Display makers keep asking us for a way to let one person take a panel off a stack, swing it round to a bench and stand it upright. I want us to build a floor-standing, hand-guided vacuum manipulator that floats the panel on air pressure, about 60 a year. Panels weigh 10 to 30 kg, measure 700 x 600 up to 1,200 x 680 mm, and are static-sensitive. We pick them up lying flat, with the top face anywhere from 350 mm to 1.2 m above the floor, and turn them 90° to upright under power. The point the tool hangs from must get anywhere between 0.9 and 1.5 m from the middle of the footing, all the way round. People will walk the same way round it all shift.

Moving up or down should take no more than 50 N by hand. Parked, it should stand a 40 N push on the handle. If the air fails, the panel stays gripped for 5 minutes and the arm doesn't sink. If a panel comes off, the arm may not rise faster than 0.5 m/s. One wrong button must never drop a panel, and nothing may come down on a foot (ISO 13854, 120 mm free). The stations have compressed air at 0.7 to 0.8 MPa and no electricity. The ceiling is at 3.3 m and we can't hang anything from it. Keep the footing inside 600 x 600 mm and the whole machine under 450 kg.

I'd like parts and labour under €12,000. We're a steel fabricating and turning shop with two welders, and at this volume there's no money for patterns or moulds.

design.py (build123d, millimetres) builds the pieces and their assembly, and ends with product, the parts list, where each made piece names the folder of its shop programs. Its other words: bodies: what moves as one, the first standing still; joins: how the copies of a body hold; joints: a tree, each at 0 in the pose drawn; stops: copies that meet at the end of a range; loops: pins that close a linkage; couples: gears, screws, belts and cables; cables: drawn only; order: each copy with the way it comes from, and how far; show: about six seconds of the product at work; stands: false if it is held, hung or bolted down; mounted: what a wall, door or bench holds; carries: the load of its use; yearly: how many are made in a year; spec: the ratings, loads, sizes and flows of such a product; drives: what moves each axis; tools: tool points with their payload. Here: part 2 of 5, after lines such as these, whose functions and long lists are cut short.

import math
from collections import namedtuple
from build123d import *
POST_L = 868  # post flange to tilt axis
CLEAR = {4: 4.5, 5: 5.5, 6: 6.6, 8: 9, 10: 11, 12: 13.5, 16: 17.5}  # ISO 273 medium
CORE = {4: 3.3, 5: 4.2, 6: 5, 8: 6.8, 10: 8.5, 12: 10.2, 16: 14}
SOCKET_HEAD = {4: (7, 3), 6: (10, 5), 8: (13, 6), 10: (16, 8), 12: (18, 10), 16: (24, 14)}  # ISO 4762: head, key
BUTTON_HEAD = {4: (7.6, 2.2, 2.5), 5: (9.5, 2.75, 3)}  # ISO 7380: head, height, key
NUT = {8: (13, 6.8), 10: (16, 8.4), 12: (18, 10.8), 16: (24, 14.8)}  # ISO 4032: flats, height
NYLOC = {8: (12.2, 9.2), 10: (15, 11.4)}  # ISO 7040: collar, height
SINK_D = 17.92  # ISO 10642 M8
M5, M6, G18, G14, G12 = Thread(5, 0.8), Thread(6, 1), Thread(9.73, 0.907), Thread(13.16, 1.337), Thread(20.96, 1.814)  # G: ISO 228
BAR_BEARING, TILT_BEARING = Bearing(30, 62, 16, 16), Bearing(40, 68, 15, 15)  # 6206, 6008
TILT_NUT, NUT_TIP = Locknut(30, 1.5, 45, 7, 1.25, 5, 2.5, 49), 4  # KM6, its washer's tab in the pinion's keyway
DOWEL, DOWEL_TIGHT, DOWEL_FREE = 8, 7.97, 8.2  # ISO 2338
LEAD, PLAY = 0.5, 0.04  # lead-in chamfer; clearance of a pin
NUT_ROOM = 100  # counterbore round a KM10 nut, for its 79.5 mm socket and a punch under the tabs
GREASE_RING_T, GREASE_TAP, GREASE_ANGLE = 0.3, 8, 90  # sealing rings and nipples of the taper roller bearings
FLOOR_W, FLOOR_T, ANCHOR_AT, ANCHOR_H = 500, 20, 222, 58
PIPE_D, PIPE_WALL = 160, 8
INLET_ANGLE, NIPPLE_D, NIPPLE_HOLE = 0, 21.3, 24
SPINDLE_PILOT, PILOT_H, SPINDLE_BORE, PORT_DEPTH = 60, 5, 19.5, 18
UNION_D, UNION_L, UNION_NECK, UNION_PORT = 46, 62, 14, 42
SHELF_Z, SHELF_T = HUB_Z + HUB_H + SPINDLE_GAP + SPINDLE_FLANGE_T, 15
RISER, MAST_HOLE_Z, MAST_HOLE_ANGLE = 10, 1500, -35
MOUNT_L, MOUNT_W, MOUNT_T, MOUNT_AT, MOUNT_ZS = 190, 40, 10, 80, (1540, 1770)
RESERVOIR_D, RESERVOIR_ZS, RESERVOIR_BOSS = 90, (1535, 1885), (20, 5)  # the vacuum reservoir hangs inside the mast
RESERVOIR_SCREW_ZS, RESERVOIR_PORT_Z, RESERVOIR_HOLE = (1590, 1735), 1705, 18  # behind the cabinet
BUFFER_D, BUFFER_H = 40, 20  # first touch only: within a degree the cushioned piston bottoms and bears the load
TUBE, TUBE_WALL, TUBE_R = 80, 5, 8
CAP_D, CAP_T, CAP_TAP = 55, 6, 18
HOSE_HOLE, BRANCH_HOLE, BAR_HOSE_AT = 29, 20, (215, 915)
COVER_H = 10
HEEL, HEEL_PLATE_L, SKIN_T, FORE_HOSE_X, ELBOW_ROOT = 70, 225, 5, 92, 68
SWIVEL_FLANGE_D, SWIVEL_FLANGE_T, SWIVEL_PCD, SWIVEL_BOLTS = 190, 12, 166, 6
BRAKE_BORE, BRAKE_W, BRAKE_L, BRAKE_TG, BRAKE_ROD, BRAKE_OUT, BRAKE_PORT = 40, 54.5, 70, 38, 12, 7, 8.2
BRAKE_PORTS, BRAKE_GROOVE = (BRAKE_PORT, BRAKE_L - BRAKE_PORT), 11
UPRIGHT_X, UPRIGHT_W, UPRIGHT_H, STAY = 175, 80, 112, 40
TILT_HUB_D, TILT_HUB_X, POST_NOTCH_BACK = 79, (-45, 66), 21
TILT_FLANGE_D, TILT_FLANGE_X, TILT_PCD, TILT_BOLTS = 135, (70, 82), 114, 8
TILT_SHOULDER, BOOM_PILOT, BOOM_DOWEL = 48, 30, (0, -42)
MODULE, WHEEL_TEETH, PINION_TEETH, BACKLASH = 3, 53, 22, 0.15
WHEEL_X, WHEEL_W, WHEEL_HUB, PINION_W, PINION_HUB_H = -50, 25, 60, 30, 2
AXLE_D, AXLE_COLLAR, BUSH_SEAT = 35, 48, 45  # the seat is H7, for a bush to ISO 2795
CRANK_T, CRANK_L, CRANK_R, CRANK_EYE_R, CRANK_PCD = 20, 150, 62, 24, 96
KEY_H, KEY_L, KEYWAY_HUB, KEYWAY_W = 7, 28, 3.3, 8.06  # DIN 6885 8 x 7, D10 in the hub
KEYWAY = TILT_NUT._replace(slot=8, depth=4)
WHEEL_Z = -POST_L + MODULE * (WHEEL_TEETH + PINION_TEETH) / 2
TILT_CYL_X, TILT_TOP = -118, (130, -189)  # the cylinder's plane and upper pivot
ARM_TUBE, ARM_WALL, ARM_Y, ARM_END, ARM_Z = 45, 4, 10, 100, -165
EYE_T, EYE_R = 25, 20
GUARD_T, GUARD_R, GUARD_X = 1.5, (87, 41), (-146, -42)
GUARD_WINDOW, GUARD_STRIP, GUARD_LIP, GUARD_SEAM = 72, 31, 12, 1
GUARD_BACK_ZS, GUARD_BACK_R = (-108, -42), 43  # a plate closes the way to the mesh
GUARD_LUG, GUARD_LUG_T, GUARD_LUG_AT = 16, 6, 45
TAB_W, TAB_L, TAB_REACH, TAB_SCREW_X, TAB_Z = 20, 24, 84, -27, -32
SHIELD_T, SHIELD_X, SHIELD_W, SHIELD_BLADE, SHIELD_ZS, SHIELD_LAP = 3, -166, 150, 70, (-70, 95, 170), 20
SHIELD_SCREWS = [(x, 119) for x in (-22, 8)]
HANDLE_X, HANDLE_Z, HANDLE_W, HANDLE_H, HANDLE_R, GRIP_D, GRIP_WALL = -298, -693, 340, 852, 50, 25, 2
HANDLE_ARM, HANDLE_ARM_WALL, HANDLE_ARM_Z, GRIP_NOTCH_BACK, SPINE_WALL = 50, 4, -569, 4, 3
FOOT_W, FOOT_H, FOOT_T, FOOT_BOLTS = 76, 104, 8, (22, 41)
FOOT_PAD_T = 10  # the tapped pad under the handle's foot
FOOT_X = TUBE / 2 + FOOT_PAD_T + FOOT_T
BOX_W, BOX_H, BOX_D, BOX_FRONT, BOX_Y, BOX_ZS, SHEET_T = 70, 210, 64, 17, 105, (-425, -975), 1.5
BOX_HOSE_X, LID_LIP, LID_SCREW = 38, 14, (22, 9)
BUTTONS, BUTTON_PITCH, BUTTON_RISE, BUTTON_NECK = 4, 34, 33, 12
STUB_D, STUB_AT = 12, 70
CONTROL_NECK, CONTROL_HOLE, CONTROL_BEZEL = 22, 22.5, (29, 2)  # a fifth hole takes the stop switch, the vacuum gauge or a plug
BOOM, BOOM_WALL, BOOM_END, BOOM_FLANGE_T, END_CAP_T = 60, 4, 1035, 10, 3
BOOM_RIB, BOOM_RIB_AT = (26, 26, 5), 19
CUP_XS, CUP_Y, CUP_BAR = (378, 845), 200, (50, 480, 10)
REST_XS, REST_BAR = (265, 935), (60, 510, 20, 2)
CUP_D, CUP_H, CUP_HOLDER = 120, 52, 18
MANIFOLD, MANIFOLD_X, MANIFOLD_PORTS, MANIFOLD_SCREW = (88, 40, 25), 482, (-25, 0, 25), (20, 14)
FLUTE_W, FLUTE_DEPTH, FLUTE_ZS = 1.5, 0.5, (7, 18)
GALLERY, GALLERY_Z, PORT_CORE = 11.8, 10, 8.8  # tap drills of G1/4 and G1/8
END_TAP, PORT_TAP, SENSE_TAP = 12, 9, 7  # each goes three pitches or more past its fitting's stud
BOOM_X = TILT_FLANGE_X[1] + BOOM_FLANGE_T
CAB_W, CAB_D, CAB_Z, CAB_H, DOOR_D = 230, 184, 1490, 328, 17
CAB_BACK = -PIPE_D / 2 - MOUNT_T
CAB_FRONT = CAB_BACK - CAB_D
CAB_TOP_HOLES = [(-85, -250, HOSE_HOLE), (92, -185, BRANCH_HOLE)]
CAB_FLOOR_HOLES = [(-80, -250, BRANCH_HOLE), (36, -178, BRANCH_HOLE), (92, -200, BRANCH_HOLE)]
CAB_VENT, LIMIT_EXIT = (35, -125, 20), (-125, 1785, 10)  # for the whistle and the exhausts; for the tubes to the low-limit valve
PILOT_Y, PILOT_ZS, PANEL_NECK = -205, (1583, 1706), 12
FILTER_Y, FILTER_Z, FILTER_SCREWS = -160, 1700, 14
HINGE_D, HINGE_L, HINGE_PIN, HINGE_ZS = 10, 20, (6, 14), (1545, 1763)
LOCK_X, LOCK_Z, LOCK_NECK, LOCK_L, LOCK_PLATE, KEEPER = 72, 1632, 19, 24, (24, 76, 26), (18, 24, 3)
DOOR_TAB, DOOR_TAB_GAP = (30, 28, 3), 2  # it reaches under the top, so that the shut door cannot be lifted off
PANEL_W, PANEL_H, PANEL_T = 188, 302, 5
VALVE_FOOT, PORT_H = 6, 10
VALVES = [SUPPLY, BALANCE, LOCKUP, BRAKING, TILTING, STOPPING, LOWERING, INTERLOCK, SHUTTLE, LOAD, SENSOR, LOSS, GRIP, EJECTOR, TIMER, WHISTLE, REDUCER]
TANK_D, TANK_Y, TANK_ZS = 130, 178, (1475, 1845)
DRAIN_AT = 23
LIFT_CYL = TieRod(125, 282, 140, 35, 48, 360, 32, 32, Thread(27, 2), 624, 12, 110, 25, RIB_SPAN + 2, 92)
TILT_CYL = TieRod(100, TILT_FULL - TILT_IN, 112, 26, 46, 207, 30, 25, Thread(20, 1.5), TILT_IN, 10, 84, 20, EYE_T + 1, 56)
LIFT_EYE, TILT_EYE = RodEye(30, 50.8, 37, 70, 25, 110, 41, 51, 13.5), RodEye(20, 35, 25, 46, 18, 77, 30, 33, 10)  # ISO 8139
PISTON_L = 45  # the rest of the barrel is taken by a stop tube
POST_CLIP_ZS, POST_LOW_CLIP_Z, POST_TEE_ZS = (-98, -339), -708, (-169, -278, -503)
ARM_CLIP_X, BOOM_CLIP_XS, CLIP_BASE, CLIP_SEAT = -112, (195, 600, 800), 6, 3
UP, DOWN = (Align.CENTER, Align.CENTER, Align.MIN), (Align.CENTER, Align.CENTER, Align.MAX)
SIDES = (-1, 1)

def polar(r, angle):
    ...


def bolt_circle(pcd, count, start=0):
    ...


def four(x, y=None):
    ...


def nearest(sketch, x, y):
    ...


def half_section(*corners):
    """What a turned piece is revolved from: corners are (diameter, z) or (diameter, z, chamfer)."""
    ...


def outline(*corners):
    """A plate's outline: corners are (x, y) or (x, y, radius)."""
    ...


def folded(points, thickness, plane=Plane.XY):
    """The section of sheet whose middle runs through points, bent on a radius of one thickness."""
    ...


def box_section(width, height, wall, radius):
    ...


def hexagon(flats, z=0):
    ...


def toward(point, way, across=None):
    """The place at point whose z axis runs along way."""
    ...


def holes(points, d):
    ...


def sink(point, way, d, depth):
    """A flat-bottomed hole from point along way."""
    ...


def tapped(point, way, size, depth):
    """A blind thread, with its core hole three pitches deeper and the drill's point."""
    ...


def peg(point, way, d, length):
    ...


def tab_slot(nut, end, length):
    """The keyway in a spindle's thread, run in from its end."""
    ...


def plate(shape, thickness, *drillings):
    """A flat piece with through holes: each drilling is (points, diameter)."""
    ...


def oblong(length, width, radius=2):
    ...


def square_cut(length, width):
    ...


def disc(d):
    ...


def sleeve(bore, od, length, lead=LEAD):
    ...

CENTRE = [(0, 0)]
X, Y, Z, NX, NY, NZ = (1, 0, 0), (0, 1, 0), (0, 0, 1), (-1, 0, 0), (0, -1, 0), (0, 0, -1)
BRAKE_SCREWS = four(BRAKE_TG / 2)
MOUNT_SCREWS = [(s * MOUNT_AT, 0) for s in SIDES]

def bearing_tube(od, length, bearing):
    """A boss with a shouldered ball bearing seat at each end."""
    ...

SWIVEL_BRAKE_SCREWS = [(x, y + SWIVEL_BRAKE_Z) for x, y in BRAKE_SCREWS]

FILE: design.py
def make_brake_upright():
    half = UPRIGHT_W / 2
    return plate(outline((-half, 0), (half, 0), (half, UPRIGHT_H, 6), (-half, UPRIGHT_H, 6)), SWIVEL_FLANGE_T, (SWIVEL_BRAKE_SCREWS, CLEAR[6]))


def mitred(size, wall, length, start=0, end=0):
    """Square tube from z = 0 to length on its axis; a mitre leans the cut about y."""
    with BuildPart() as tube:
        extrude(Pos(0, 0, -size) * box_section(size, size, wall, 1.5 * wall), amount=length + 2 * size)
        split(bisect_by=Plane((0, 0, 0), z_dir=(-math.tan(math.radians(start)), 0, 1)), keep=Keep.TOP)
        split(bisect_by=Plane((0, 0, length), z_dir=(-math.tan(math.radians(end)), 0, 1)), keep=Keep.BOTTOM)
    return tube.part


STAY_L, STAY_MITRE = UPRIGHT_X - TUBE / 2, 30


def make_brake_stay():
    return mitred(STAY, ARM_WALL, STAY_L, end=STAY_MITRE)


POST_TAPS = ([((0, -TUBE / 2, z), Y, 4) for z in (*POST_CLIP_ZS, POST_LOW_CLIP_Z)]
             + [((TAB_SCREW_X, s * TUBE / 2, WHEEL_Z + TAB_Z), (0, -s, 0), 5) for s in SIDES]
             + [((x, TUBE / 2, WHEEL_Z + z), NY, 5) for x, z in SHIELD_SCREWS])
POST_RELIEFS = [((-TUBE / 2, y, HANDLE_ARM_Z + z), X, CLEAR[8]) for y, z in four(*FOOT_BOLTS)]


def make_post():
    foot = POST_NOTCH_BACK - POST_L
    with BuildPart() as tube:
        extrude(Pos(0, 0, foot) * box_section(TUBE, TUBE, TUBE_WALL, TUBE_R), amount=-foot - SWIVEL_FLANGE_T)
        sink((-TUBE, 0, -POST_L), X, TILT_HUB_D, 2 * TUBE)
        sink((-TUBE, 0, WHEEL_Z), X, AXLE_D, 2 * TUBE)
        for point, way, size in POST_TAPS + POST_RELIEFS:
            sink(point, way, size, TUBE_WALL + 3)
    return tube.part


ARM_ROOT_L, ARM_REACH_L = -TILT_CYL_X - TUBE / 2, ARM_END - ARM_Y


def make_cylinder_arm_root():
    return mitred(ARM_TUBE, ARM_WALL, ARM_ROOT_L, end=45)


def make_cylinder_arm_reach():
    return mitred(ARM_TUBE, ARM_WALL, ARM_REACH_L, end=45)


def make_cylinder_arm_cap():
    return plate(oblong(ARM_TUBE, ARM_TUBE, 1.5 * ARM_WALL), SKIN_T)


def make_cylinder_lug():
    root, top = ARM_END + SKIN_T - TILT_TOP[0], ARM_Z + ARM_TUBE / 2 - TILT_TOP[1] - 4
    return plate(outline((root, -EYE_R, 4), (EYE_R, -EYE_R, EYE_R - 1), (EYE_R, top, 12), (root, top)), EYE_T, (CENTRE, TILT_CYL.pin))


# ================================================================ tilt drive
def make_tilt_hub():
    return bearing_tube(TILT_HUB_D, TILT_HUB_X[1] - TILT_HUB_X[0], TILT_BEARING)


TILT_SPACER_L = TILT_HUB_X[1] - TILT_HUB_X[0] - 2 * TILT_BEARING.width


def make_tilt_spacer():
    return sleeve(TILT_BEARING.bore + 0.2, TILT_SHOULDER, TILT_SPACER_L)


BOOM_BOLTS = bolt_circle(TILT_PCD, TILT_BOLTS)
PINION_BACK = TILT_HUB_X[0] - PINION_HUB_H - PINION_W
TILT_END = PINION_BACK - TILT_NUT.washer - TILT_NUT.height - NUT_TIP
KEYWAY_L = TILT_HUB_X[0] - 3 - TILT_END


def make_tilt_shaft():
    (inner, outer), step = TILT_FLANGE_X, TILT_HUB_X[0] + 1
    with BuildPart() as shaft:
        revolve(half_section((0, TILT_END), (TILT_NUT.d, TILT_END, 1.5), (TILT_NUT.d, step), (TILT_BEARING.bore, step, 1), (TILT_BEARING.bore, TILT_HUB_X[1]),
                             (TILT_SHOULDER, TILT_HUB_X[1]), (TILT_SHOULDER, inner), (TILT_FLANGE_D, inner, 1), (TILT_FLANGE_D, outer, 1),
                             (BOOM_PILOT, outer), (BOOM_PILOT, outer + PILOT_H, 1), (0, outer + PILOT_H)), Axis.Z)
        holes(BOOM_BOLTS, CLEAR[8])
        holes([BOOM_DOWEL], DOWEL_TIGHT)
        tab_slot(KEYWAY, TILT_END, KEYWAY_L)
    return shaft.part


def gear(teeth):
    """Involute teeth of 20 degrees, one of them on the x axis."""
    pitch, pressure = MODULE * teeth / 2, math.radians(20)
    base, tip, root = pitch * math.cos(pressure), pitch + MODULE, pitch - 1.25 * MODULE

    def half_tooth(r):
        roll = math.acos(min(base / r, 1))
        return math.degrees((math.pi * MODULE / 2 - BACKLASH) / (2 * pitch) + math.tan(pressure) - pressure - math.tan(roll) + roll)

    start = max(base, root)
    radii = [start + (tip - start) * k / 5 for k in range(6)]
    with BuildSketch() as shape:
        with BuildLine():
            for middle in (360 * k / teeth for k in range(teeth)):
                for side in SIDES:
                    Spline(*[polar(r, middle + side * half_tooth(r)) for r in radii])
                    if start > root:
                        Line(polar(root, middle + side * half_tooth(start)), polar(start, middle + side * half_tooth(start)))
                CenterArc((0, 0), tip, middle - half_tooth(tip), 2 * half_tooth(tip))
                CenterArc((0, 0), root, middle + half_tooth(start), 360 / teeth - 2 * half_tooth(start))
        make_face()
    return shape.sketch


def make_pinion():
    with BuildPart() as pinion:
        extrude(gear(PINION_TEETH), amount=PINION_W)
        peg((0, 0, PINION_W), Z, TILT_SHOULDER, PINION_HUB_H)
        Hole(TILT_NUT.d / 2 + 0.01)
        Box(TILT_NUT.d / 2 + KEYWAY_HUB, KEYWAY_W, PINION_W + PINION_HUB_H, align=(Align.MIN, Align.CENTER, Align.MIN), mode=Mode.SUBTRACT)
    return pinion.part


CRANK_SCREWS, CRANK_DOWEL = bolt_circle(CRANK_PCD, 4, 45), (CRANK_PCD / 2, 0)
WHEEL_L = WHEEL_W + CRANK_T


def make_wheel():
    with BuildPart() as wheel:
        extrude(gear(WHEEL_TEETH), amount=WHEEL_W)
        revolve(half_section((0, 0), (0, -CRANK_T), (WHEEL_HUB, -CRANK_T, 1), (WHEEL_HUB, 0)), Axis.Z)
        Hole(BUSH_SEAT / 2)
        holes(CRANK_SCREWS, 10)
        holes([CRANK_DOWEL], DOWEL_TIGHT)
    return wheel.part


def make_crank():
    with BuildSketch() as shape:
        Circle(CRANK_R)
        with Locations((CRANK_L / 2, 0)):
            SlotCenterToCenter(CRANK_L, 2 * CRANK_EYE_R)
        fillet([nearest(shape, CRANK_R, s * CRANK_EYE_R) for s in SIDES], 12)
    return plate(shape.sketch, CRANK_T, (CENTRE, WHEEL_HUB + 0.5), (CRANK_SCREWS, CLEAR[10]), ([CRANK_DOWEL], DOWEL_FREE), ([(CRANK_L, 0)], TILT_CYL.pin))


AXLE_END = WHEEL_X - WHEEL_L - 0.2


def make_wheel_axle():
    with BuildPart() as axle:
        revolve(half_section((0, AXLE_END), (AXLE_D - 0.05, AXLE_END, 1), (AXLE_D - 0.05, WHEEL_X + 0.1), (AXLE_COLLAR, WHEEL_X + 0.1, LEAD), (AXLE_COLLAR, -TUBE / 2, LEAD),
                             (AXLE_D - 0.2, -TUBE / 2), (AXLE_D - 0.2, TUBE / 2, 1), (0, TUBE / 2)), Axis.Z)
        tapped((0, 0, AXLE_END), Z, 8, CAP_TAP)
    return axle.part


CRANK_FACE = WHEEL_X - WHEEL_L
CRANK_SPACER_L = CRANK_FACE - TILT_CYL_X - TILT_EYE.width / 2
CRANK_PIN_X = (CRANK_FACE + CRANK_T + TILT_CYL_X - TILT_EYE.width / 2) / 2


def make_crank_spacer():
    return sleeve(TILT_EYE.bore + 0.2, TILT_EYE.bore + 8, CRANK_SPACER_L)


GUARD_SPAN = WHEEL_Z + POST_L
GUARD_LEAN = math.degrees(math.asin((GUARD_R[0] - GUARD_R[1]) / GUARD_SPAN))
GUARD_FLANK = GUARD_SPAN * math.cos(math.radians(GUARD_LEAN))


def on_flank(side, along, out=0.0):
    """A place on the guard's straight flank, from where it leaves the small curve; y runs up the flank."""
    return Pos(0, -GUARD_SPAN) * Rot(0, 0, -side * GUARD_LEAN) * Pos(side * (GUARD_R[1] + out), along)


def guard_line(grow, lip=0, seam=0):
    """From lip down the far flank: round the wheel, round the pinion, and up that flank again as far as the seam."""
    big = CenterArc((0, 0), GUARD_R[0] + grow, -GUARD_LEAN, 180 + 2 * GUARD_LEAN)
    small = CenterArc((0, -GUARD_SPAN), GUARD_R[1] + grow, 180 + GUARD_LEAN, 180 - 2 * GUARD_LEAN)
    Line(big @ 1, small @ 0)
    Line(small @ 1, on_flank(1, GUARD_FLANK - lip - seam, grow).position)
    if lip:
        Line(on_flank(1, GUARD_FLANK - lip, grow).position, big @ 0)


def make_guard_band():
    wide = GUARD_X[1] - GUARD_X[0]
    with BuildPart() as band:
        with BuildSketch():
            with BuildLine():
                guard_line(GUARD_T / 2, GUARD_LIP, GUARD_SEAM)
            trace(line_width=GUARD_T)
        extrude(amount=wide)
        with BuildSketch() as window:
            Polygon((0, 0), *[on_flank(1, GUARD_FLANK - GUARD_LIP - GUARD_SEAM / 2, out).position for out in (-10, 10)], polar(2 * GUARD_R[0], 0), polar(2 * GUARD_R[0], GUARD_WINDOW), align=None)
        extrude(window.sketch, amount=wide - GUARD_STRIP, mode=Mode.SUBTRACT)
    return band.part


def make_guard_back():
    low, high = GUARD_BACK_ZS
    with BuildSketch() as shape:
        with BuildLine():
            guard_line(GUARD_T)
        make_face()
        with Locations((0, (low + high) / 2)):
            Rectangle(3 * GUARD_R[0], high - low, mode=Mode.INTERSECT)
        with Locations((0, -GUARD_SPAN)):
            Circle(GUARD_BACK_R, mode=Mode.SUBTRACT)
    return plate(shape.sketch, GUARD_T)


GUARD_LUGS = [on_flank(s, GUARD_LUG_AT, -GUARD_LUG / 2) for s in SIDES]


def make_guard_lid():
    with BuildSketch() as shape:
        with BuildLine():
            guard_line(GUARD_T)
        make_face()
    return plate(shape.sketch, GUARD_T, (GUARD_LUGS, CLEAR[5]))


def make_guard_lug():
    return plate(square_cut(GUARD_LUG, GUARD_LUG), GUARD_LUG_T, (CENTRE, 5))


TAB_LINE = [(GUARD_X[1] + GUARD_T / 2, TAB_REACH), (GUARD_X[1] + GUARD_T / 2, (TUBE + GUARD_T) / 2), (GUARD_X[1] + TAB_L, (TUBE + GUARD_T) / 2)]


def make_guard_tab():
    with BuildPart() as tab:
        extrude(folded(TAB_LINE, GUARD_T), amount=TAB_W / 2, both=True)
        sink((TAB_SCREW_X, 0, 0), Y, CLEAR[5], TUBE)
    return tab.part


SHIELD_LINE = [(SHIELD_LAP, (TUBE + SHIELD_T) / 2), (SHIELD_X, (TUBE + SHIELD_T) / 2), (SHIELD_X, TUBE / 2 + SHIELD_W)]


def make_crank_shield():
    bottom, web, top = SHIELD_ZS
    with BuildPart() as shield:
        extrude(folded(SHIELD_LINE, SHIELD_T, Plane.XY.offset(bottom)), amount=top - bottom)
        with Locations((0, TUBE / 2 + SHIELD_W - SHIELD_BLADE, web)):
            Box(-3 * SHIELD_X, SHIELD_W, web - bottom, align=(Align.CENTER, Align.MAX, Align.MAX), mode=Mode.SUBTRACT)
        for x, z in SHIELD_SCREWS:
            sink((x, 0, z), Y, CLEAR[5], TUBE)
    return shield.part


# ================================================================ handle
def make_handle_bow():
    half, high = HANDLE_W / 2, HANDLE_H / 2
    with BuildPart() as bow:
        with BuildLine() as path:
            FilletPolyline((-half, 0), (-half, high), (half, high), (half, 0), radius=HANDLE_R)
        with BuildSketch(Plane.XZ):
            with Locations((-half, 0)):
                Circle(GRIP_D / 2)
                Circle(GRIP_D / 2 - GRIP_WALL, mode=Mode.SUBTRACT)
        sweep(path=path.line)
    return bow.part


def make_handle_bar():
    with BuildPart() as bar:
        Cylinder(GRIP_D / 2, HANDLE_H - 2 * GRIP_NOTCH_BACK)
        Hole(GRIP_D / 2 - SPINE_WALL)
        for side in SIDES:
            sink((-GRIP_D, 0, side * HANDLE_H / 2), X, GRIP_D, 2 * GRIP_D)
    return bar.part


HANDLE_ARM_L, ARM_CLIP_AT = -HANDLE_X - FOOT_X, -ARM_CLIP_X - FOOT_X


def make_handle_arm():
    with BuildPart() as arm:
        extrude(box_section(HANDLE_ARM, HANDLE_ARM, HANDLE_ARM_WALL, 1.5 * HANDLE_ARM_WALL), amount=HANDLE_ARM_L)
        sink((-HANDLE_ARM, 0, HANDLE_ARM_L), X, GRIP_D, 2 * HANDLE_ARM)
        sink((0, 0, ARM_CLIP_AT), X, 4, HANDLE_ARM)
    return arm.part


def make_handle_pad():
    return plate(oblong(FOOT_W, FOOT_H, 5), FOOT_PAD_T, (four(*FOOT_BOLTS), 8))


def make_handle_foot():
    return plate(oblong(FOOT_W, FOOT_H, 5), FOOT_T, (four(*FOOT_BOLTS), CLEAR[8]))


STUB_L = (HANDLE_W - GRIP_D - BOX_W) / 2 - BOX_Y


def make_box_stub():
    with BuildPart() as stub:
        Cylinder(STUB_D / 2, STUB_L, align=UP)
    return stub.part


def channel(width, depth):
    """The middle line of a sheet channel of these outside sizes, open upward."""
    half = (width - SHEET_T) / 2
    return [(-half, depth), (-half, SHEET_T / 2), (half, SHEET_T / 2), (half, depth)]


def tray(width, height, depth):
    """Two channels that cross; the corners stay open by the bends' radius."""
    extrude(folded(channel(width, depth), SHEET_T, Plane.XZ), amount=height / 2 - 2 * SHEET_T, both=True)
    extrude(folded(channel(height, depth), SHEET_T, Plane.YZ), amount=width / 2 - 2 * SHEET_T, both=True)


BUTTON_YS = [BUTTON_RISE + BUTTON_PITCH * (k - (BUTTONS - 1) / 2) for k in range(BUTTONS)]
CONTROL_Y = BUTTON_YS[0] - BUTTON_PITCH
LID_H, LID_W, LID_PILOT, LID_CLEAR = BOX_H - 2 * SHEET_T - 0.6, BOX_W - 2 * SHEET_T - 0.6, 2.3, 3.4


def make_button_box():
    with BuildPart() as box:
        tray(BOX_W, BOX_H, BOX_D)
        holes([(0, y) for y in BUTTON_YS], BUTTON_NECK + 0.3)
        holes([(0, CONTROL_Y)], CONTROL_HOLE)
        sink((0, -BOX_H, BOX_HOSE_X), Y, BRANCH_HOLE, 2 * BOX_H)
        sink((LID_SCREW[0], -BOX_H, BOX_D - LID_SCREW[1]), Y, LID_CLEAR, 2 * BOX_H)
    return box.part


def make_box_lid():
    with BuildPart() as lid:
        extrude(folded(channel(LID_H, LID_LIP), SHEET_T, Plane.YZ), amount=LID_W / 2, both=True)
        sink((-LID_SCREW[0], -BOX_H, LID_SCREW[1]), Y, LID_PILOT, 2 * BOX_H)
    return lid.part


# ================================================================ boom
def make_boom_flange():
    return plate(disc(TILT_FLANGE_D), BOOM_FLANGE_T, (CENTRE, BOOM_PILOT + 0.4), (BOOM_BOLTS, CLEAR[8]), ([BOOM_DOWEL], DOWEL_FREE))


MANIFOLD_SCREWS = [(s * MANIFOLD_SCREW[0], s * MANIFOLD_SCREW[1]) for s in SIDES]
BOOM_TAPS = [((0, BOOM / 2, x), 4) for x in BOOM_CLIP_XS] + [((y, BOOM / 2, MANIFOLD_X + x), 4) for x, y in MANIFOLD_SCREWS]


def make_boom():
    with BuildPart() as tube:
        extrude(Pos(0, 0, BOOM_X) * box_section(BOOM, BOOM, BOOM_WALL, 1.5 * BOOM_WALL), amount=BOOM_END - END_CAP_T - BOOM_X)
        for point, size in BOOM_TAPS:
            sink(point, NY, size, BOOM / 2)
    return tube.part


def make_boom_rib():
    long, high, thick = BOOM_RIB
    return plate(outline((0, 0), (long, 0), (long, 3), (3, high), (0, high)), thick)


def make_boom_cap():
    return plate(oblong(BOOM, BOOM, 1.5 * BOOM_WALL), END_CAP_T)


def make_cup_bar():
    width, length, thick = CUP_BAR
    return plate(oblong(width, length, 12), thick, ([(0, s * CUP_Y) for s in SIDES], CLEAR[16]))


def make_rest_bar():
    width, length, high, wall = REST_BAR
    with BuildPart() as bar:
        extrude(box_section(width, high, wall, 1.5 * wall), amount=length / 2 - END_CAP_T, both=True)
    return bar.part


def make_rest_cap():
    return plate(oblong(REST_BAR[0], REST_BAR[2], 1.5 * REST_BAR[3]), END_CAP_T)


MANIFOLD_ENDS = [toward((s * MANIFOLD[0] / 2, 0, GALLERY_Z), (s, 0, 0), Y) for s in SIDES]
SENSE_PORT = toward((0, MANIFOLD[1] / 2, MANIFOLD[2] / 2), Y, NX)  # it opens into the middle port's drilling


def make_manifold():
    length, width, high = MANIFOLD
    with BuildPart() as block:
        Box(length, width, high, align=UP)
        with Locations(*[(0, s * width / 2, z) for s in SIDES for z in FLUTE_ZS]):
            Box(length, 2 * FLUTE_DEPTH, FLUTE_W, mode=Mode.SUBTRACT)
        sink(MANIFOLD_ENDS[0].position, X, GALLERY, length)
        for end in MANIFOLD_ENDS:
            sink(end.position, -end.z_axis.direction, G14.d, END_TAP)  # G1/4, ISO 228
        for x in MANIFOLD_PORTS:
            sink((x, 0, high), NZ, PORT_CORE, high - GALLERY_Z)
            sink((x, 0, high), NZ, G18.d, PORT_TAP)  # G1/8, ISO 228
        sink(SENSE_PORT.position, NY, CORE[5], width / 2)
        sink(SENSE_PORT.position, NY, M5.d, SENSE_TAP)
        holes(MANIFOLD_SCREWS, CLEAR[4])
    return block.part


# ================================================================ cabinet; its back lies on z = 0, y is up
CAB_MID = CAB_Z + CAB_H / 2
CAB_SCREWS = [(x, z - CAB_MID) for z in MOUNT_ZS for x, _ in MOUNT_SCREWS]
CAB_SIDE_HOLES = ([(-1, CAB_BACK - PILOT_Y, z - CAB_MID, PANEL_NECK + 0.3) for z in PILOT_ZS]
                  + [(1, CAB_BACK - FILTER_Y + s * FILTER_SCREWS, FILTER_Z - CAB_MID, CLEAR[4]) for s in SIDES]
                  + [(1, CAB_BACK - LIMIT_EXIT[0], LIMIT_EXIT[1] - CAB_MID, LIMIT_EXIT[2])])
CAB_PORT = [(0, RESERVOIR_PORT_Z - CAB_MID)]


def make_cabinet():
    with BuildPart() as shell:
        extrude(folded(channel(CAB_W, CAB_D), SHEET_T, Plane.XZ), amount=CAB_H / 2, both=True)
        holes(CAB_SCREWS, CLEAR[8])
        holes(CAB_PORT, RESERVOIR_HOLE)
        for side, out, up, d in CAB_SIDE_HOLES:
            sink((0, up, out), (side, 0, 0), d, CAB_W)
    return shell.part


def cabinet_end(openings):
    half, back = CAB_W / 2 - SHEET_T, CAB_BACK - SHEET_T
    return plate(outline((-half, CAB_FRONT), (half, CAB_FRONT), (half, back, SHEET_T), (-half, back, SHEET_T)), SHEET_T, *[([(x, y)], d) for x, y, d in openings])


def make_cabinet_top():
    return cabinet_end(CAB_TOP_HOLES)


def make_cabinet_floor():
    return cabinet_end([*CAB_FLOOR_HOLES, CAB_VENT])


def make_door():
    with BuildPart() as door:
        tray(CAB_W, CAB_H, DOOR_D)
        holes([(-LOCK_X, LOCK_Z - CAB_MID)], LOCK_NECK + 0.3)
    return door.part


def make_door_tab():
    return plate(square_cut(*DOOR_TAB[:2]), DOOR_TAB[2])


def make_lock_keeper():
    return plate(square_cut(*KEEPER[:2]), KEEPER[2])


def make_hinge_pin():
    d, length = HINGE_PIN
    with BuildPart() as pin:
        revolve(half_section((0, -HINGE_L), (HINGE_D, -HINGE_L, 1), (HINGE_D, 0), (d - 0.2, 0), (d - 0.2, length, LEAD), (0, length)), Axis.Z)
    return pin.part


def make_hinge_socket():
    with BuildPart() as socket:
        revolve(half_section((HINGE_PIN[0], 0), (HINGE_D, 0), (HINGE_D, HINGE_L, 1), (HINGE_PIN[0], HINGE_L)), Axis.Z)
    return socket.part


VALVE_SCREWS = [(valve.at[0] + s * valve.holes / 2, valve.at[1]) for valve in VALVES for s in SIDES]


def make_valve_panel():
    return plate(oblong(PANEL_W, PANEL_H, 5), PANEL_T, (CAB_SCREWS, CLEAR[8]), (CAB_PORT, RESERVOIR_HOLE), (VALVE_SCREWS, 4))


# ================================================================ bought: fasteners
def socket_screw(d, length):
    head, key = SOCKET_HEAD[d]
    with BuildPart() as screw:
        revolve(half_section((0, -length), (d, -length, LEAD), (d, 0), (head, 0), (head, d, d / 10), (0, d)), Axis.Z)
        extrude(hexagon(key, d), amount=-0.55 * d, mode=Mode.SUBTRACT)
    return screw.part


def button_screw(d, length):
    head, high, key = BUTTON_HEAD[d]
    with BuildPart() as screw:
        revolve(half_section((0, -length), (d, -length, LEAD), (d, 0), (head, 0), (head, 0.2 * high), (0.8 * head, 0.65 * high), (0.5 * head, high), (0, high)), Axis.Z)
        extrude(hexagon(key, high), amount=-0.6 * high, mode=Mode.SUBTRACT)
    return screw.part


def countersunk_screw(d=8, length=20):
    with BuildPart() as screw:
        revolve(half_section((0, -length), (d, -length, LEAD), (d, (d - SINK_D) / 2), (SINK_D, 0), (0, 0)), Axis.Z)
        extrude(hexagon(5), amount=-3.5, mode=Mode.SUBTRACT)
    return screw.part


def tapping_screw(d=2.9, length=9.5):
    with BuildPart() as screw:
        revolve(half_section((0, -length), (d, -length, 1), (d, 0), (5.6, 0), (5.6, 2.4, 1), (0, 2.4)), Axis.Z)
        with Locations(Pos(0, 0, 2.4), Pos(0, 0, 2.4) * Rot(0, 0, 90)):
            Box(3, 0.7, 1.4, align=DOWN, mode=Mode.SUBTRACT)
    return screw.part


def set_screw(d, length):
    with BuildPart() as screw:
        revolve(half_section((0, -length), (d, -length, 0.6), (d, 0), (0, 0)), Axis.Z)
        extrude(hexagon(d / 2), amount=-0.6 * d, mode=Mode.SUBTRACT)
    return screw.part


def hex_nut(d, flats=None, high=None):
    flats, high = (flats, high) if flats else NUT[d]
    corner, edge = 1.16 * flats, min(0.045 * flats, high / 4)
    with BuildPart() as nut:
        extrude(hexagon(flats), amount=high)
        revolve(half_section((d, 0), (flats - 0.2, 0), (corner, edge), (corner, high - edge), (flats - 0.2, high), (d, high)), Axis.Z, mode=Mode.INTERSECT)
    return nut.part


def nyloc(d):
    collar, high = NYLOC[d]
    with BuildPart() as nut:
        add(hex_nut(d))
        revolve(half_section((d, NUT[d][1]), (collar, NUT[d][1]), (collar, high, 1), (d, high)), Axis.Z)
    return nut.part


def dowel(length):
    with BuildPart() as pin:
        revolve(half_section((0, 0), (DOWEL, 0, LEAD), (DOWEL, length, LEAD), (0, length)), Axis.Z)
    return pin.part


def ring(bore, od, high):
    with BuildPart() as piece:
        Cylinder(od / 2, high, align=UP)
        Hole(bore / 2)
    return piece.part


def anchor_stud():
    with BuildPart() as stud:
        revolve(half_section((0, 0), (16, 0), (16, ANCHOR_H - 6), (12, ANCHOR_H - 4), (12, ANCHOR_H, 1), (0, ANCHOR_H)), Axis.Z)
    return stud.part


def circlip(clip):
    with BuildPart() as piece:
        with BuildSketch():
            with Locations((-0.6, 0)):
                Circle(clip.groove / 2 + 2.4)
            with Locations(*[(clip.groove / 2 + 2, s * 3.2) for s in SIDES]):
                Circle(2.3)
                Circle(1, mode=Mode.SUBTRACT)
            Circle(clip.groove / 2, mode=Mode.SUBTRACT)
            with Locations((clip.groove / 2, 0)):
                Rectangle(10, 1.4, mode=Mode.SUBTRACT)
        extrude(amount=clip.thick)
    return piece.part


def locknut(size):
    with BuildPart() as nut:
        revolve(half_section((size.d, 0), (size.od - 7, 0), (size.od, 2), (size.od, size.height, LEAD), (size.d, size.height)), Axis.Z)
        with PolarLocations(size.od / 2, 4):
            Box(5, size.slot, size.height, align=UP, mode=Mode.SUBTRACT)
    return nut.part


def tab_washer(size):
    with BuildPart() as washer:
        with BuildSketch():
            Circle(size.od / 2 - 3)
            with PolarLocations((size.tabs + size.od) / 4 - 2, 13):
                Rectangle((size.tabs - size.od) / 2 + 4, size.slot - 1)
            Circle(size.d / 2 + 0.1, mode=Mode.SUBTRACT)
            with Locations((size.d / 2, 0)):
                Rectangle(2 * size.depth - 1, size.slot - 0.6)
        extrude(amount=size.washer)
        with Locations((size.od / 2 - 1, 0, size.washer)):
            Box(size.washer, size.slot - 1, 4, align=UP)  # the tab that is bent into the nut
    return washer.part


def parallel_key():
    with BuildPart() as key:
        with BuildSketch():
            SlotOverall(KEY_L, KEYWAY.slot)
            Rectangle(KEY_L / 2, KEYWAY.slot, align=(Align.MAX, Align.CENTER))
        extrude(amount=KEY_H)
    return key.part


# ================================================================ bought: bearings, seals, buffers
def roller_cones(size):
    """Roller diameter, height of the apex, roller's distance from it, and its half angle; the rollers lean 14 degrees."""
    roller, slant = 0.23 * (size.od - size.bore), (size.od + size.bore) / 4 / math.sin(math.radians(14))
    return roller, 0.48 * size.width - slant * math.cos(math.radians(14)), slant, math.atan(roller / 2 / slant)

def taper_cup(size):
    roller, apex, slant, half = roller_cones(size)
    slope, long = 2 * math.tan(math.radians(14) + half), 0.62 * size.width
    count = int(0.75 * math.pi * (size.od + size.bore) / 2 / roller)
    with BuildPart() as cup:
        revolve(half_section((-0.3 - apex * slope, 0), (size.od, 0, 1.2), (size.od, size.cup), ((size.cup - apex) * slope - 0.3, size.cup)), Axis.Z)
        with Locations(*[Rot(0, 0, 360 * (k + 0.5) / count) * Pos(0, 0, apex) * Rot(0, 14, 0) * Pos(0, 0, slant) for k in range(count)]):
            Cone((slant - long / 2) * math.tan(half), (slant + long / 2) * math.tan(half), long)
    return cup.part


def taper_cone(size):
    roller, apex, _, half = roller_cones(size)
    slope, low, high = 2 * math.tan(math.radians(14) - half), 0.12 * size.width, 0.85 * size.width
    small, large = (low - apex) * slope - 0.08, (high - apex) * slope - 0.08
    with BuildPart() as cone:
        revolve(half_section((size.bore, 0), (small + 0.2 * roller, 0), (small + 0.2 * roller, low), (small, low), (large, high),
                             (large + 0.7 * roller, high), (large + 0.7 * roller, size.width), (size.bore, size.width, 1.2)), Axis.Z)
    return cone.part


def ball_outer(size):
    middle, rim = size.bore + 0.32 * (size.od - size.bore) + 0.1, size.od - 0.3 * (size.od - size.bore)
    with BuildPart() as outer:
        revolve(half_section((rim, 0), (size.od, 0, 0.8), (size.od, size.width, 0.8), (rim, size.width), (rim, size.width - 0.6),
                             (middle, size.width - 0.6), (middle, 0.6), (rim, 0.6)), Axis.Z)
    return outer.part


def ball_inner(size):
    return sleeve(size.bore, size.bore + 0.32 * (size.od - size.bore), size.width)


def lip_seal(size):
    shaft, od, wide = size
    with BuildPart() as seal:
        revolve(half_section((shaft + 2, 0), (od, 0), (od, wide, LEAD), (od - 4, wide), (od - 4, 2), (shaft + 7, 2), (shaft + 7, wide - 2), (shaft + 3, wide - 2), (shaft, wide - 3.5), (shaft + 2, 3)), Axis.Z)
    return seal.part


def grease_ring(size):
    """The nut clamps it on the cone, and its rim runs on the cup's face."""
    rim, knee, face, top = size.od - 2.5, size.od - 8, size.cup + 0.05, size.width + GREASE_RING_T
    with BuildPart() as piece:
        revolve(half_section((size.bore + 0.2, size.width), (knee - 2 * GREASE_RING_T, size.width), (rim - 2 * GREASE_RING_T, face), (rim, face), (knee, top), (size.bore + 0.2, top)), Axis.Z)
    return piece.part


def grease_nipple():
    with BuildPart() as piece:
        revolve(half_section((2.5, -5.5), (6, -5.5, LEAD), (6, 3), (4.9, 4.4), (4.9, 5.8), (6.5, 6.8), (6.5, 7.9), (3.2, 10.5), (0, 10.5), (0, 3), (2.5, 3)), Axis.Z)
        extrude(hexagon(7), amount=3)
        sink((0, 0, 0), Z, 2.5, 3)
    return piece.part


def end_cover():
    with BuildPart() as cover:
        revolve(half_section((0, 0), (0, -2), (NUT_ROOM - 4, -2), (NUT_ROOM - 4, -COVER_H), (NUT_ROOM, -COVER_H, LEAD), (NUT_ROOM, 0)), Axis.Z)
    return cover.part


def stud_buffer():
    with BuildPart() as buffer:
        revolve(half_section((0, -10), (8, -10, LEAD), (8, 0), (BUFFER_D, 0), (BUFFER_D, BUFFER_H), (0, BUFFER_H)), Axis.Z)
    return buffer.part


# ================================================================ bought: cylinders
def cover_block(size, z, high):
    with BuildSketch(Plane.XY.offset(z)) as block:
        RectangleRounded(size.cover, size.cover, 8)
    extrude(block.sketch, amount=high)
    for x, y in four(size.ties / 2):
        sink((x, y, z), Z, size.tie, high)


def front_z(size):
    return size.ear + size.rear + size.barrel


def rear_cover(size, port):
    with BuildPart() as cover:
        cover_block(size, size.ear, size.rear)
        with BuildSketch(Plane.XZ):
            Circle(size.pin)
            Polygon((-size.pin, 0), (size.pin, 0), (1.4 * size.pin, size.ear), (-1.4 * size.pin, size.ear), align=None)
        extrude(amount=size.wide / 2, both=True)
        with Locations((0, 0, size.ear)):
            Box(size.cover, size.gap, size.ear + size.pin, align=DOWN, mode=Mode.SUBTRACT)
        sink((0, -size.cover, 0), Y, size.pin, 2 * size.cover)
        cylinder_port(port, size.ear + size.rear)
    return cover.part


def cylinder_port(port, face):
    """A G1/2 port, and its drilling into the chamber at the cover's inner face."""
    sink(port.position, -port.z_axis.direction, G12.d, 14)
    sink(port.position, -port.z_axis.direction, 10, 26)
    inner = (port * Pos(0, 0, -21)).position
    sink(inner, (0, 0, face - inner.Z), 10, abs(face - inner.Z))


def front_cover(size, port):
    with BuildPart() as cover:
        cover_block(size, front_z(size), size.front)
        peg((0, 0, front_z(size) + size.front), Z, size.rod + 26, 18)
        sink((0, 0, front_z(size)), Z, size.rod + 0.1, size.front + 18)
        cylinder_port(port, front_z(size))
    return cover.part


def barrel(size):
    with BuildPart() as tube:
        with Locations((0, 0, size.ear + size.rear)):
            Cylinder(size.bore / 2 + 4, size.barrel, align=UP)
            Hole(size.bore / 2)
    return tube.part


def tie_rod(size):
    with BuildPart() as rod:
        peg((0, 0, size.ear), Z, size.tie, size.rear + size.barrel + size.front)
    return rod.part


def rod_tip(size, eye):
    return size.closed - eye.reach + eye.deep - 5


def piston_rod(size, eye):
    """Drawn fully in."""
    back, tip = size.ear + size.rear, rod_tip(size, eye)
    face, shoulder = back + size.barrel - size.stroke, size.closed - eye.reach - eye.nut - 6
    with BuildPart() as rod:
        revolve(half_section((0, back), (size.bore - 0.1, back, 1), (size.bore - 0.1, back + PISTON_L, 1), (size.rod + 24, back + PISTON_L), (size.rod + 24, face, 1),
                             (size.rod, face), (size.rod, shoulder, 1), (size.thread.d, shoulder), (size.thread.d, tip, 1), (0, tip)), Axis.Z)
    return rod.part


LIMIT_SIZE = (26, 24, 30)


def limit_valve():
    """Its clip grips a tie rod on the z axis; x points away from the barrel."""
    long, wide, high = LIMIT_SIZE
    with BuildPart() as body:
        with Locations((3, 0, 0)):
            Box(long, wide, high)
        Hole(LIFT_CYL.tie / 2)
        Box(LIFT_CYL.tie, wide, high, align=(Align.CENTER, Align.MAX, Align.CENTER), mode=Mode.SUBTRACT)
        for side in SIDES:
            sink((long / 2 - 2, side * 2, -high / 2), Z, 3, 8)
    return body.part


def rod_eye(eye, thread):
    with BuildPart() as body:
        with Locations(Rot(90, 0, 0)):
            Cylinder(eye.head / 2, eye.eye)
        revolve(half_section((0, -eye.reach), (eye.flats - 2, -eye.reach), (eye.flats - 2, -eye.head / 2 - 8), (eye.eye - 1, 4 - eye.head / 2), (0, 4 - eye.head / 2)), Axis.Z)
        extrude(hexagon(eye.flats, -eye.reach), amount=12)
        Sphere(eye.ball / 2 + 0.03, mode=Mode.SUBTRACT)
        sink((0, 0, -eye.reach), Z, thread.d, eye.deep)
    return body.part


def eye_ball(eye):
    with BuildPart() as ball:
        Sphere(eye.ball / 2)
        Box(eye.ball + 1, eye.ball + 1, eye.width, mode=Mode.INTERSECT)
        Hole(eye.bore / 2)
    return ball.part


def brake_body():
    half = BRAKE_W / 2
    with BuildPart() as body:
        with BuildSketch():
            RectangleRounded(BRAKE_W, BRAKE_W, 5)
            with Locations(*four(half, BRAKE_GROOVE), *four(BRAKE_GROOVE, half)):
                Rectangle(5, 5, mode=Mode.SUBTRACT)  # sensor grooves
        extrude(amount=BRAKE_L)
        holes(BRAKE_SCREWS, 5.1)
        for x, y in BRAKE_SCREWS:
            sink((x, y, 0), Z, 6, 12)
        for z in BRAKE_PORTS:
            sink((0, -half, z), Y, G18.d, 7.5)
        sink((0, 0, BRAKE_L), NZ, BRAKE_ROD + 0.2, BRAKE_L - 2 * BRAKE_PORT)
    return body.part


def brake_rod():
    with BuildPart() as rod:
        revolve(half_section((0, 2 * BRAKE_PORT), (BRAKE_ROD, 2 * BRAKE_PORT), (BRAKE_ROD, BRAKE_L + BRAKE_OUT, LEAD), (8, BRAKE_L + BRAKE_OUT), (8, BRAKE_L + BRAKE_OUT - 14), (0, BRAKE_L + BRAKE_OUT - 14)), Axis.Z)
    return rod.part


# ================================================================ bought: air parts; a fitting seats on z = 0
Fitting = namedtuple("Fitting", "thread stud flats high reach tube")
SMALL_ELBOW, CUP_ELBOW, TANK_ELBOW = Fitting(G18, 6, 12, 14, 18, 4), Fitting(G18, 6, 12, 14, 18, 8), Fitting(G14, 8, 17, 18, 24, 10)
BLOCKER, THROTTLE, SENSE_ELBOW = Fitting(G12, 10, 26, 18, 32, 10), Fitting(G12, 10, 24, 16, 26, 6), Fitting(M5, 4, 8, 9, 12, 3)


def elbow(size, knob=0):
    """The tube leaves along x."""
    body = size.tube + 5
    with BuildPart() as fitting:
        peg((0, 0, 0), NZ, size.thread.d, size.stud)
        extrude(hexagon(size.flats), amount=size.high - body / 2 - 1)
        peg((0, 0, 0), Z, size.flats - 1 if knob else body + 0.5, size.high + body / 2 + 1)
        peg((0, 0, size.high), X, body, size.reach)
        if knob:
            peg((0, 0, size.high), Z, knob, body / 2 + 8)
        sink((0, 0, -size.stud), Z, max(size.tube - 2, 2), size.stud + size.high + 1)
        sink((size.reach, 0, size.high), NX, size.tube, size.reach)
    return fitting.part


NIPPLE_H, STUD_L = 18, 7


def nipple(thread, flats, tube):
    with BuildPart() as fitting:
        peg((0, 0, 0), NZ, thread.d, STUD_L)
        extrude(hexagon(flats), amount=NIPPLE_H / 2)
        peg((0, 0, 0), Z, tube + 5, NIPPLE_H)
        Hole(tube / 2 - 1)
        sink((0, 0, NIPPLE_H), NZ, tube, 12)
    return fitting.part


def silencer():
    with BuildPart() as piece:
        revolve(half_section((0, -10), (G12.d, -10), (G12.d, 5), (16, 16), (0, 16)), Axis.Z)
        extrude(hexagon(24), amount=5)
    return piece.part


def union_rotor():
    with BuildPart() as rotor:
        revolve(half_section((12, 12), (G12.d, 12, 1), (G12.d, 0), (22, 0), (22, -UNION_NECK - 30), (12, -UNION_NECK - 30)), Axis.Z)
        extrude(hexagon(27), amount=2 - UNION_NECK)
    return rotor.part


def union_housing():
    with BuildPart() as housing:
        revolve(half_section((22.1, 0), (UNION_D, 0, 2), (UNION_D, -UNION_L, 2), (0, -UNION_L), (0, 8 - UNION_L), (14, 8 - UNION_L), (14, -30.5), (22.1, -30.5)), Axis.Z)
        sink((UNION_D / 2, 0, -UNION_PORT), NX, G12.d, 14)
        sink((UNION_D / 2, 0, -UNION_PORT), NX, 12, UNION_D / 2)
    return housing.part


INLET_L, INLET_DROP = 86, 44


def inlet_pipe():
    """Long nipple with a swivel elbow and coupling, which points along x."""
    with BuildPart() as pipe_:
        revolve(half_section((0, -12), (G12.d, -12), (G12.d, 0), (NIPPLE_D, 0), (NIPPLE_D, INLET_L - 16), (28, INLET_L - 16), (28, INLET_L + 14, 3), (0, INLET_L + 14)), Axis.Z)
        peg((0, 0, INLET_L), X, 22, INLET_DROP)
        sink((0, 0, -12), Z, 12, INLET_L + 16)
        sink((INLET_DROP, 0, INLET_L), NX, 10, INLET_DROP)
    return pipe_.part


STANDPIPE_H = MAST_HOLE_Z - SHELF_Z - PILOT_H


def standpipe():
    """Its side port looks along x."""
    with BuildPart() as riser:
        revolve(half_section((0, -12), (G12.d, -12), (G12.d, 0), (NIPPLE_D, 0), (NIPPLE_D, STANDPIPE_H - 18), (UNION_D, STANDPIPE_H - 18, 2), (UNION_D, STANDPIPE_H + 18, 2), (0, STANDPIPE_H + 18)), Axis.Z)
        extrude(hexagon(27), amount=10)
        sink((0, 0, -12), Z, 12, STANDPIPE_H + 18)
        sink((UNION_D / 2, 0, STANDPIPE_H), NX, G12.d, 14)
        sink((UNION_D / 2, 0, STANDPIPE_H), NX, 12, UNION_D / 2)
    return riser.part


def port_x(valve, name):
    last = len(valve.ports) - 1
    return (valve.holes - 24) * (list(valve.ports).index(name) / last - 0.5)


def valve_body(valve):
    """A block on a foot, with its push-in ports on top."""
    with BuildPart() as block:
        Box(valve.length, valve.width, VALVE_FOOT, align=UP)
        Box(valve.holes - 10, valve.width, valve.height, align=UP)
        for name, tube in valve.ports.items():
            peg((port_x(valve, name), 0, valve.height), Z, tube + 3.5, PORT_H)
            sink((port_x(valve, name), 0, valve.height + PORT_H), NZ, tube, PORT_H)
        holes([(s * valve.holes / 2, 0) for s in SIDES], CLEAR[4])
    return block.part


PILOT_W, PILOT_L = 35, 56


def pilot_regulator():
    with BuildPart() as body:
        Box(PILOT_W, PILOT_W, PILOT_L, align=DOWN)
        revolve(half_section((0, 0), (PANEL_NECK, 0), (PANEL_NECK, 9), (6, 9), (6, 22), (10, 22), (10, 27, 1), (0, 27)), Axis.Z)
        for side in SIDES:
            sink((side * 8, 0, -PILOT_L), Z, 4, 10)
    return body.part


FILTER_W, FILTER_BOWL = 48, 110


def filter_regulator():
    """Its back lies on z = 0; y is up."""
    with BuildPart() as unit:
        Box(FILTER_W, FILTER_W, FILTER_W, align=UP)
        peg((0, 0, FILTER_W / 2), Y, 36, FILTER_W / 2 + 44)
        peg((0, 0, FILTER_W / 2), NY, 38, FILTER_BOWL)
        peg((0, 0, FILTER_W), Z, 38, 16)
        for side in SIDES:
            sink((side * FILTER_SCREWS, 0, 0), Z, 4, 10)
            sink((side * FILTER_W / 2, 0, FILTER_W / 2), (-side, 0, 0), 10, 12)
    return unit.part


TANK_FOOT_T, TANK_BOSS, TANK_STAND = 5, 10, 30


def air_tank():
    low, high = TANK_ZS
    pad = PIPE_D / 2 + MOUNT_T - TANK_Y
    with BuildPart() as tank:
        with Locations((0, 0, low)):
            Cylinder(TANK_D / 2, high - low, align=UP)
        fillet(tank.edges().filter_by(GeomType.CIRCLE), 30)
        for z in MOUNT_ZS:
            with Locations((0, pad, z)):
                Box(MOUNT_L, TANK_FOOT_T, MOUNT_W - 10, align=(Align.CENTER, Align.MIN, Align.CENTER))
                Box(50, -pad - TANK_D / 2 + 8, MOUNT_W - 10, align=(Align.CENTER, Align.MIN, Align.CENTER))
            for x, _ in MOUNT_SCREWS:
                sink((x, pad, z), Y, CLEAR[8], TANK_FOOT_T)
        revolve(half_section((0, low + 3), (TANK_D - 6, low + 3, 20), (TANK_D - 6, high - 3, 20), (0, high - 3)), Axis.Z, mode=Mode.SUBTRACT)
        peg((0, 0, low + 2), Z, 16, TANK_STAND)  # the feed draws above the water
        for y, end, out in ((0, low, -1), (0, high, 1), (DRAIN_AT, low, -1)):
            peg((0, y, end - out), (0, 0, out), 22, TANK_BOSS + 1)
            sink((0, y, end + out * TANK_BOSS), (0, 0, -out), G14.d, TANK_BOSS + TANK_STAND + 4)
    return tank.part


def drain_cock():
    with BuildPart() as cock:
        revolve(half_section((5, -STUD_L), (G14.d, -STUD_L), (G14.d, 6), (9, 6), (9, 10), (16, 10, 1), (16, 16, 1), (0, 16), (0, 4), (5, 4)), Axis.Z)
        extrude(hexagon(16), amount=6)
        sink((0, 0, 0), Z, 5, 4)
    return cock.part


def vacuum_reservoir():
    """Its bosses look toward -y, and end on y = 0."""
    (low, high), (boss, out) = RESERVOIR_ZS, RESERVOIR_BOSS
    middle = out + RESERVOIR_D / 2
    with BuildPart() as bottle:
        with BuildSketch(Plane.XZ.offset(-middle)):
            add(outline((0, low), (RESERVOIR_D / 2, low, 15), (RESERVOIR_D / 2, high, 15), (0, high)))
            add(outline((0, low + 2), (RESERVOIR_D / 2 - 2, low + 2, 13), (RESERVOIR_D / 2 - 2, high - 2, 13), (0, high - 2)), mode=Mode.SUBTRACT)
        revolve(axis=Axis((0, middle, 0), Z))
        for z in (*RESERVOIR_SCREW_ZS, RESERVOIR_PORT_Z):
            peg((0, 0, z), Y, boss, 14)
        for z in RESERVOIR_SCREW_ZS:
            sink((0, 0, z), Y, 5, 11)
        sink((0, 0, RESERVOIR_PORT_Z), Y, G14.d, 14)
    return bottle.part


RESERVOIR_STEM = 36


def reservoir_fitting():
    with BuildPart() as fitting:
        revolve(half_section((0, -STUD_L), (G14.d, -STUD_L), (G14.d, 0), (16, 0), (16, 12), (13, 12), (13, RESERVOIR_STEM), (0, RESERVOIR_STEM)), Axis.Z)
        extrude(hexagon(17, 10), amount=7)
        Hole(3)
        sink((0, 0, RESERVOIR_STEM), NZ, 8, 12)
    return fitting.part


def safety_valve():
    with BuildPart() as valve:
        revolve(half_section((6, -STUD_L), (G14.d, -STUD_L), (G14.d, 28, 2), (0, 28), (0, 14), (6, 14)), Axis.Z)
        extrude(hexagon(16), amount=7)
        sink((0, 0, -STUD_L), Z, 6, STUD_L + 10)
    return valve.part


BUTTON_BODY = (22, 30)


def air_button():
    wide, long = BUTTON_BODY
    with BuildPart() as button:
        Box(wide, wide, long, align=DOWN)
        revolve(half_section((0, 0), (BUTTON_NECK, 0), (BUTTON_NECK, 8), (5, 8), (5, 15), (10.5, 17), (10.5, 22, 1.5), (0, 22)), Axis.Z)
        for x in (-6, 0, 6):
            sink((x, 0, -long), Z, 3, 8)
    return button.part


CONTROL_L = 28


def control_body():
    """Bezel, threaded barrel and two ports of a 22 mm panel unit."""
    bezel, high = CONTROL_BEZEL
    revolve(half_section((0, -CONTROL_L), (CONTROL_NECK, -CONTROL_L, 1), (CONTROL_NECK, 0), (bezel, 0), (bezel, high, LEAD), (0, high)), Axis.Z)
    for side in SIDES:
        sink((side * 5, 0, -CONTROL_L), Z, 3, 8)


def stop_switch():
    with BuildPart() as switch:
        control_body()
        revolve(half_section((0, 0), (10, 0), (10, 8, 1), (3, 8), (4.5, 22, 1), (0, 22)), Axis.Z)
    return switch.part


def vacuum_gauge():
    face = CONTROL_BEZEL[1] - 1
    with BuildPart() as gauge:
        control_body()
        sink((0, 0, face), Z, CONTROL_BEZEL[0] - 4, 1)
        with Locations(*[Rot(0, 0, 27 * k - 45) * Pos(10, 0, face) for k in range(11)]):
            Box(3, 0.6, 0.3, align=DOWN, mode=Mode.SUBTRACT)
        with Locations(Rot(0, 0, -45) * Pos(3, 0, face)):
            Box(10, 1, 0.6, align=UP)
    return gauge.part


CUP_STEM = 22


def cup_holder():
    with BuildPart() as holder:
        revolve(half_section((0, -CUP_HOLDER - 8), (56, -CUP_HOLDER - 8), (56, -CUP_HOLDER - 4), (30, -CUP_HOLDER - 4), (30, -CUP_HOLDER), (66, -CUP_HOLDER), (66, 8 - CUP_HOLDER, 3),
                             (16, 8 - CUP_HOLDER), (16, CUP_STEM, LEAD), (0, CUP_STEM)), Axis.Z)
        extrude(hexagon(24, 8 - CUP_HOLDER), amount=CUP_HOLDER - 8)
        Hole(3.5)
        sink((0, 0, CUP_STEM), NZ, G18.d, 8)
    return holder.part


def bellows_cup():
    d, h = CUP_D, CUP_H
    with BuildPart() as cup:
        revolve(half_section((30, 0), (0.72 * d, 0), (d, -0.36 * h), (d, -0.42 * h), (0.76 * d, -0.66 * h), (0.97 * d, -0.96 * h), (0.97 * d, -h), (0.92 * d, -h),
                             (0.67 * d, -0.66 * h), (0.92 * d, -0.39 * h), (0.69 * d, -4), (30, -4)), Axis.Z)
    return cup.part


# ================================================================ bought: lock and conduit parts
def lock_housing():
    wide, long, rise = LOCK_PLATE
    with BuildPart() as housing:
        with BuildSketch():
            with Locations((0, rise - wide / 2)):
                SlotOverall(long, wide, rotation=90)
        extrude(amount=5)
        fillet(housing.faces().sort_by(Axis.Z)[-1].edges(), 2)
        peg((0, 0, 0), NZ, LOCK_NECK, LOCK_L)
        Hole(6.05)
    return housing.part


def lock_plug():
    with BuildPart() as plug:
        revolve(half_section((0, 7), (15, 7, LEAD), (15, 5), (12, 5), (12, -LOCK_L), (0, -LOCK_L)), Axis.Z)
        with Locations((0, 0, -LOCK_L)):
            Box(8, 8, 2.9, align=DOWN)
        with Locations((0, 0, 7)):
            Box(1.5, 8, 6, align=DOWN, mode=Mode.SUBTRACT)
        sink((0, 0, -LOCK_L - 2.9), Z, 5, 10)
    return plug.part


def lock_tongue():
    with BuildPart() as tongue:
        with BuildSketch():
            with Locations((13, 0)):
                SlotOverall(44, 18)
            Rectangle(8.1, 8.1, mode=Mode.SUBTRACT)
        extrude(amount=-3)
    return tongue.part


def conduit_clip(d):
    """The conduit runs along y."""
    with BuildPart() as clip:
        with BuildSketch(Plane.XZ):
            with Locations((0, (d + CLIP_BASE + 3) / 2)):
                RectangleRounded(d + 16, d + CLIP_BASE + 3, 5)
            with Locations((0, CLIP_BASE + d / 2)):
                Circle(d / 2 + 0.2, mode=Mode.SUBTRACT)
        extrude(amount=7, both=True)
        Hole(CLEAR[4] / 2)
        sink((0, 0, CLIP_SEAT), Z, 9, 2 * d)
    return clip.part


def conduit_tee(run, branch):
    """The run lies along z, the branch along x."""
    with BuildPart() as tee:
        Cylinder(run / 2 + 3, 2.4 * run)
        peg((0, 0, 0), X, branch + 5, run / 2 + 16)
        Hole(run / 2)
        sink((0, 0, 0), X, branch, run + 16)
    return tee.part
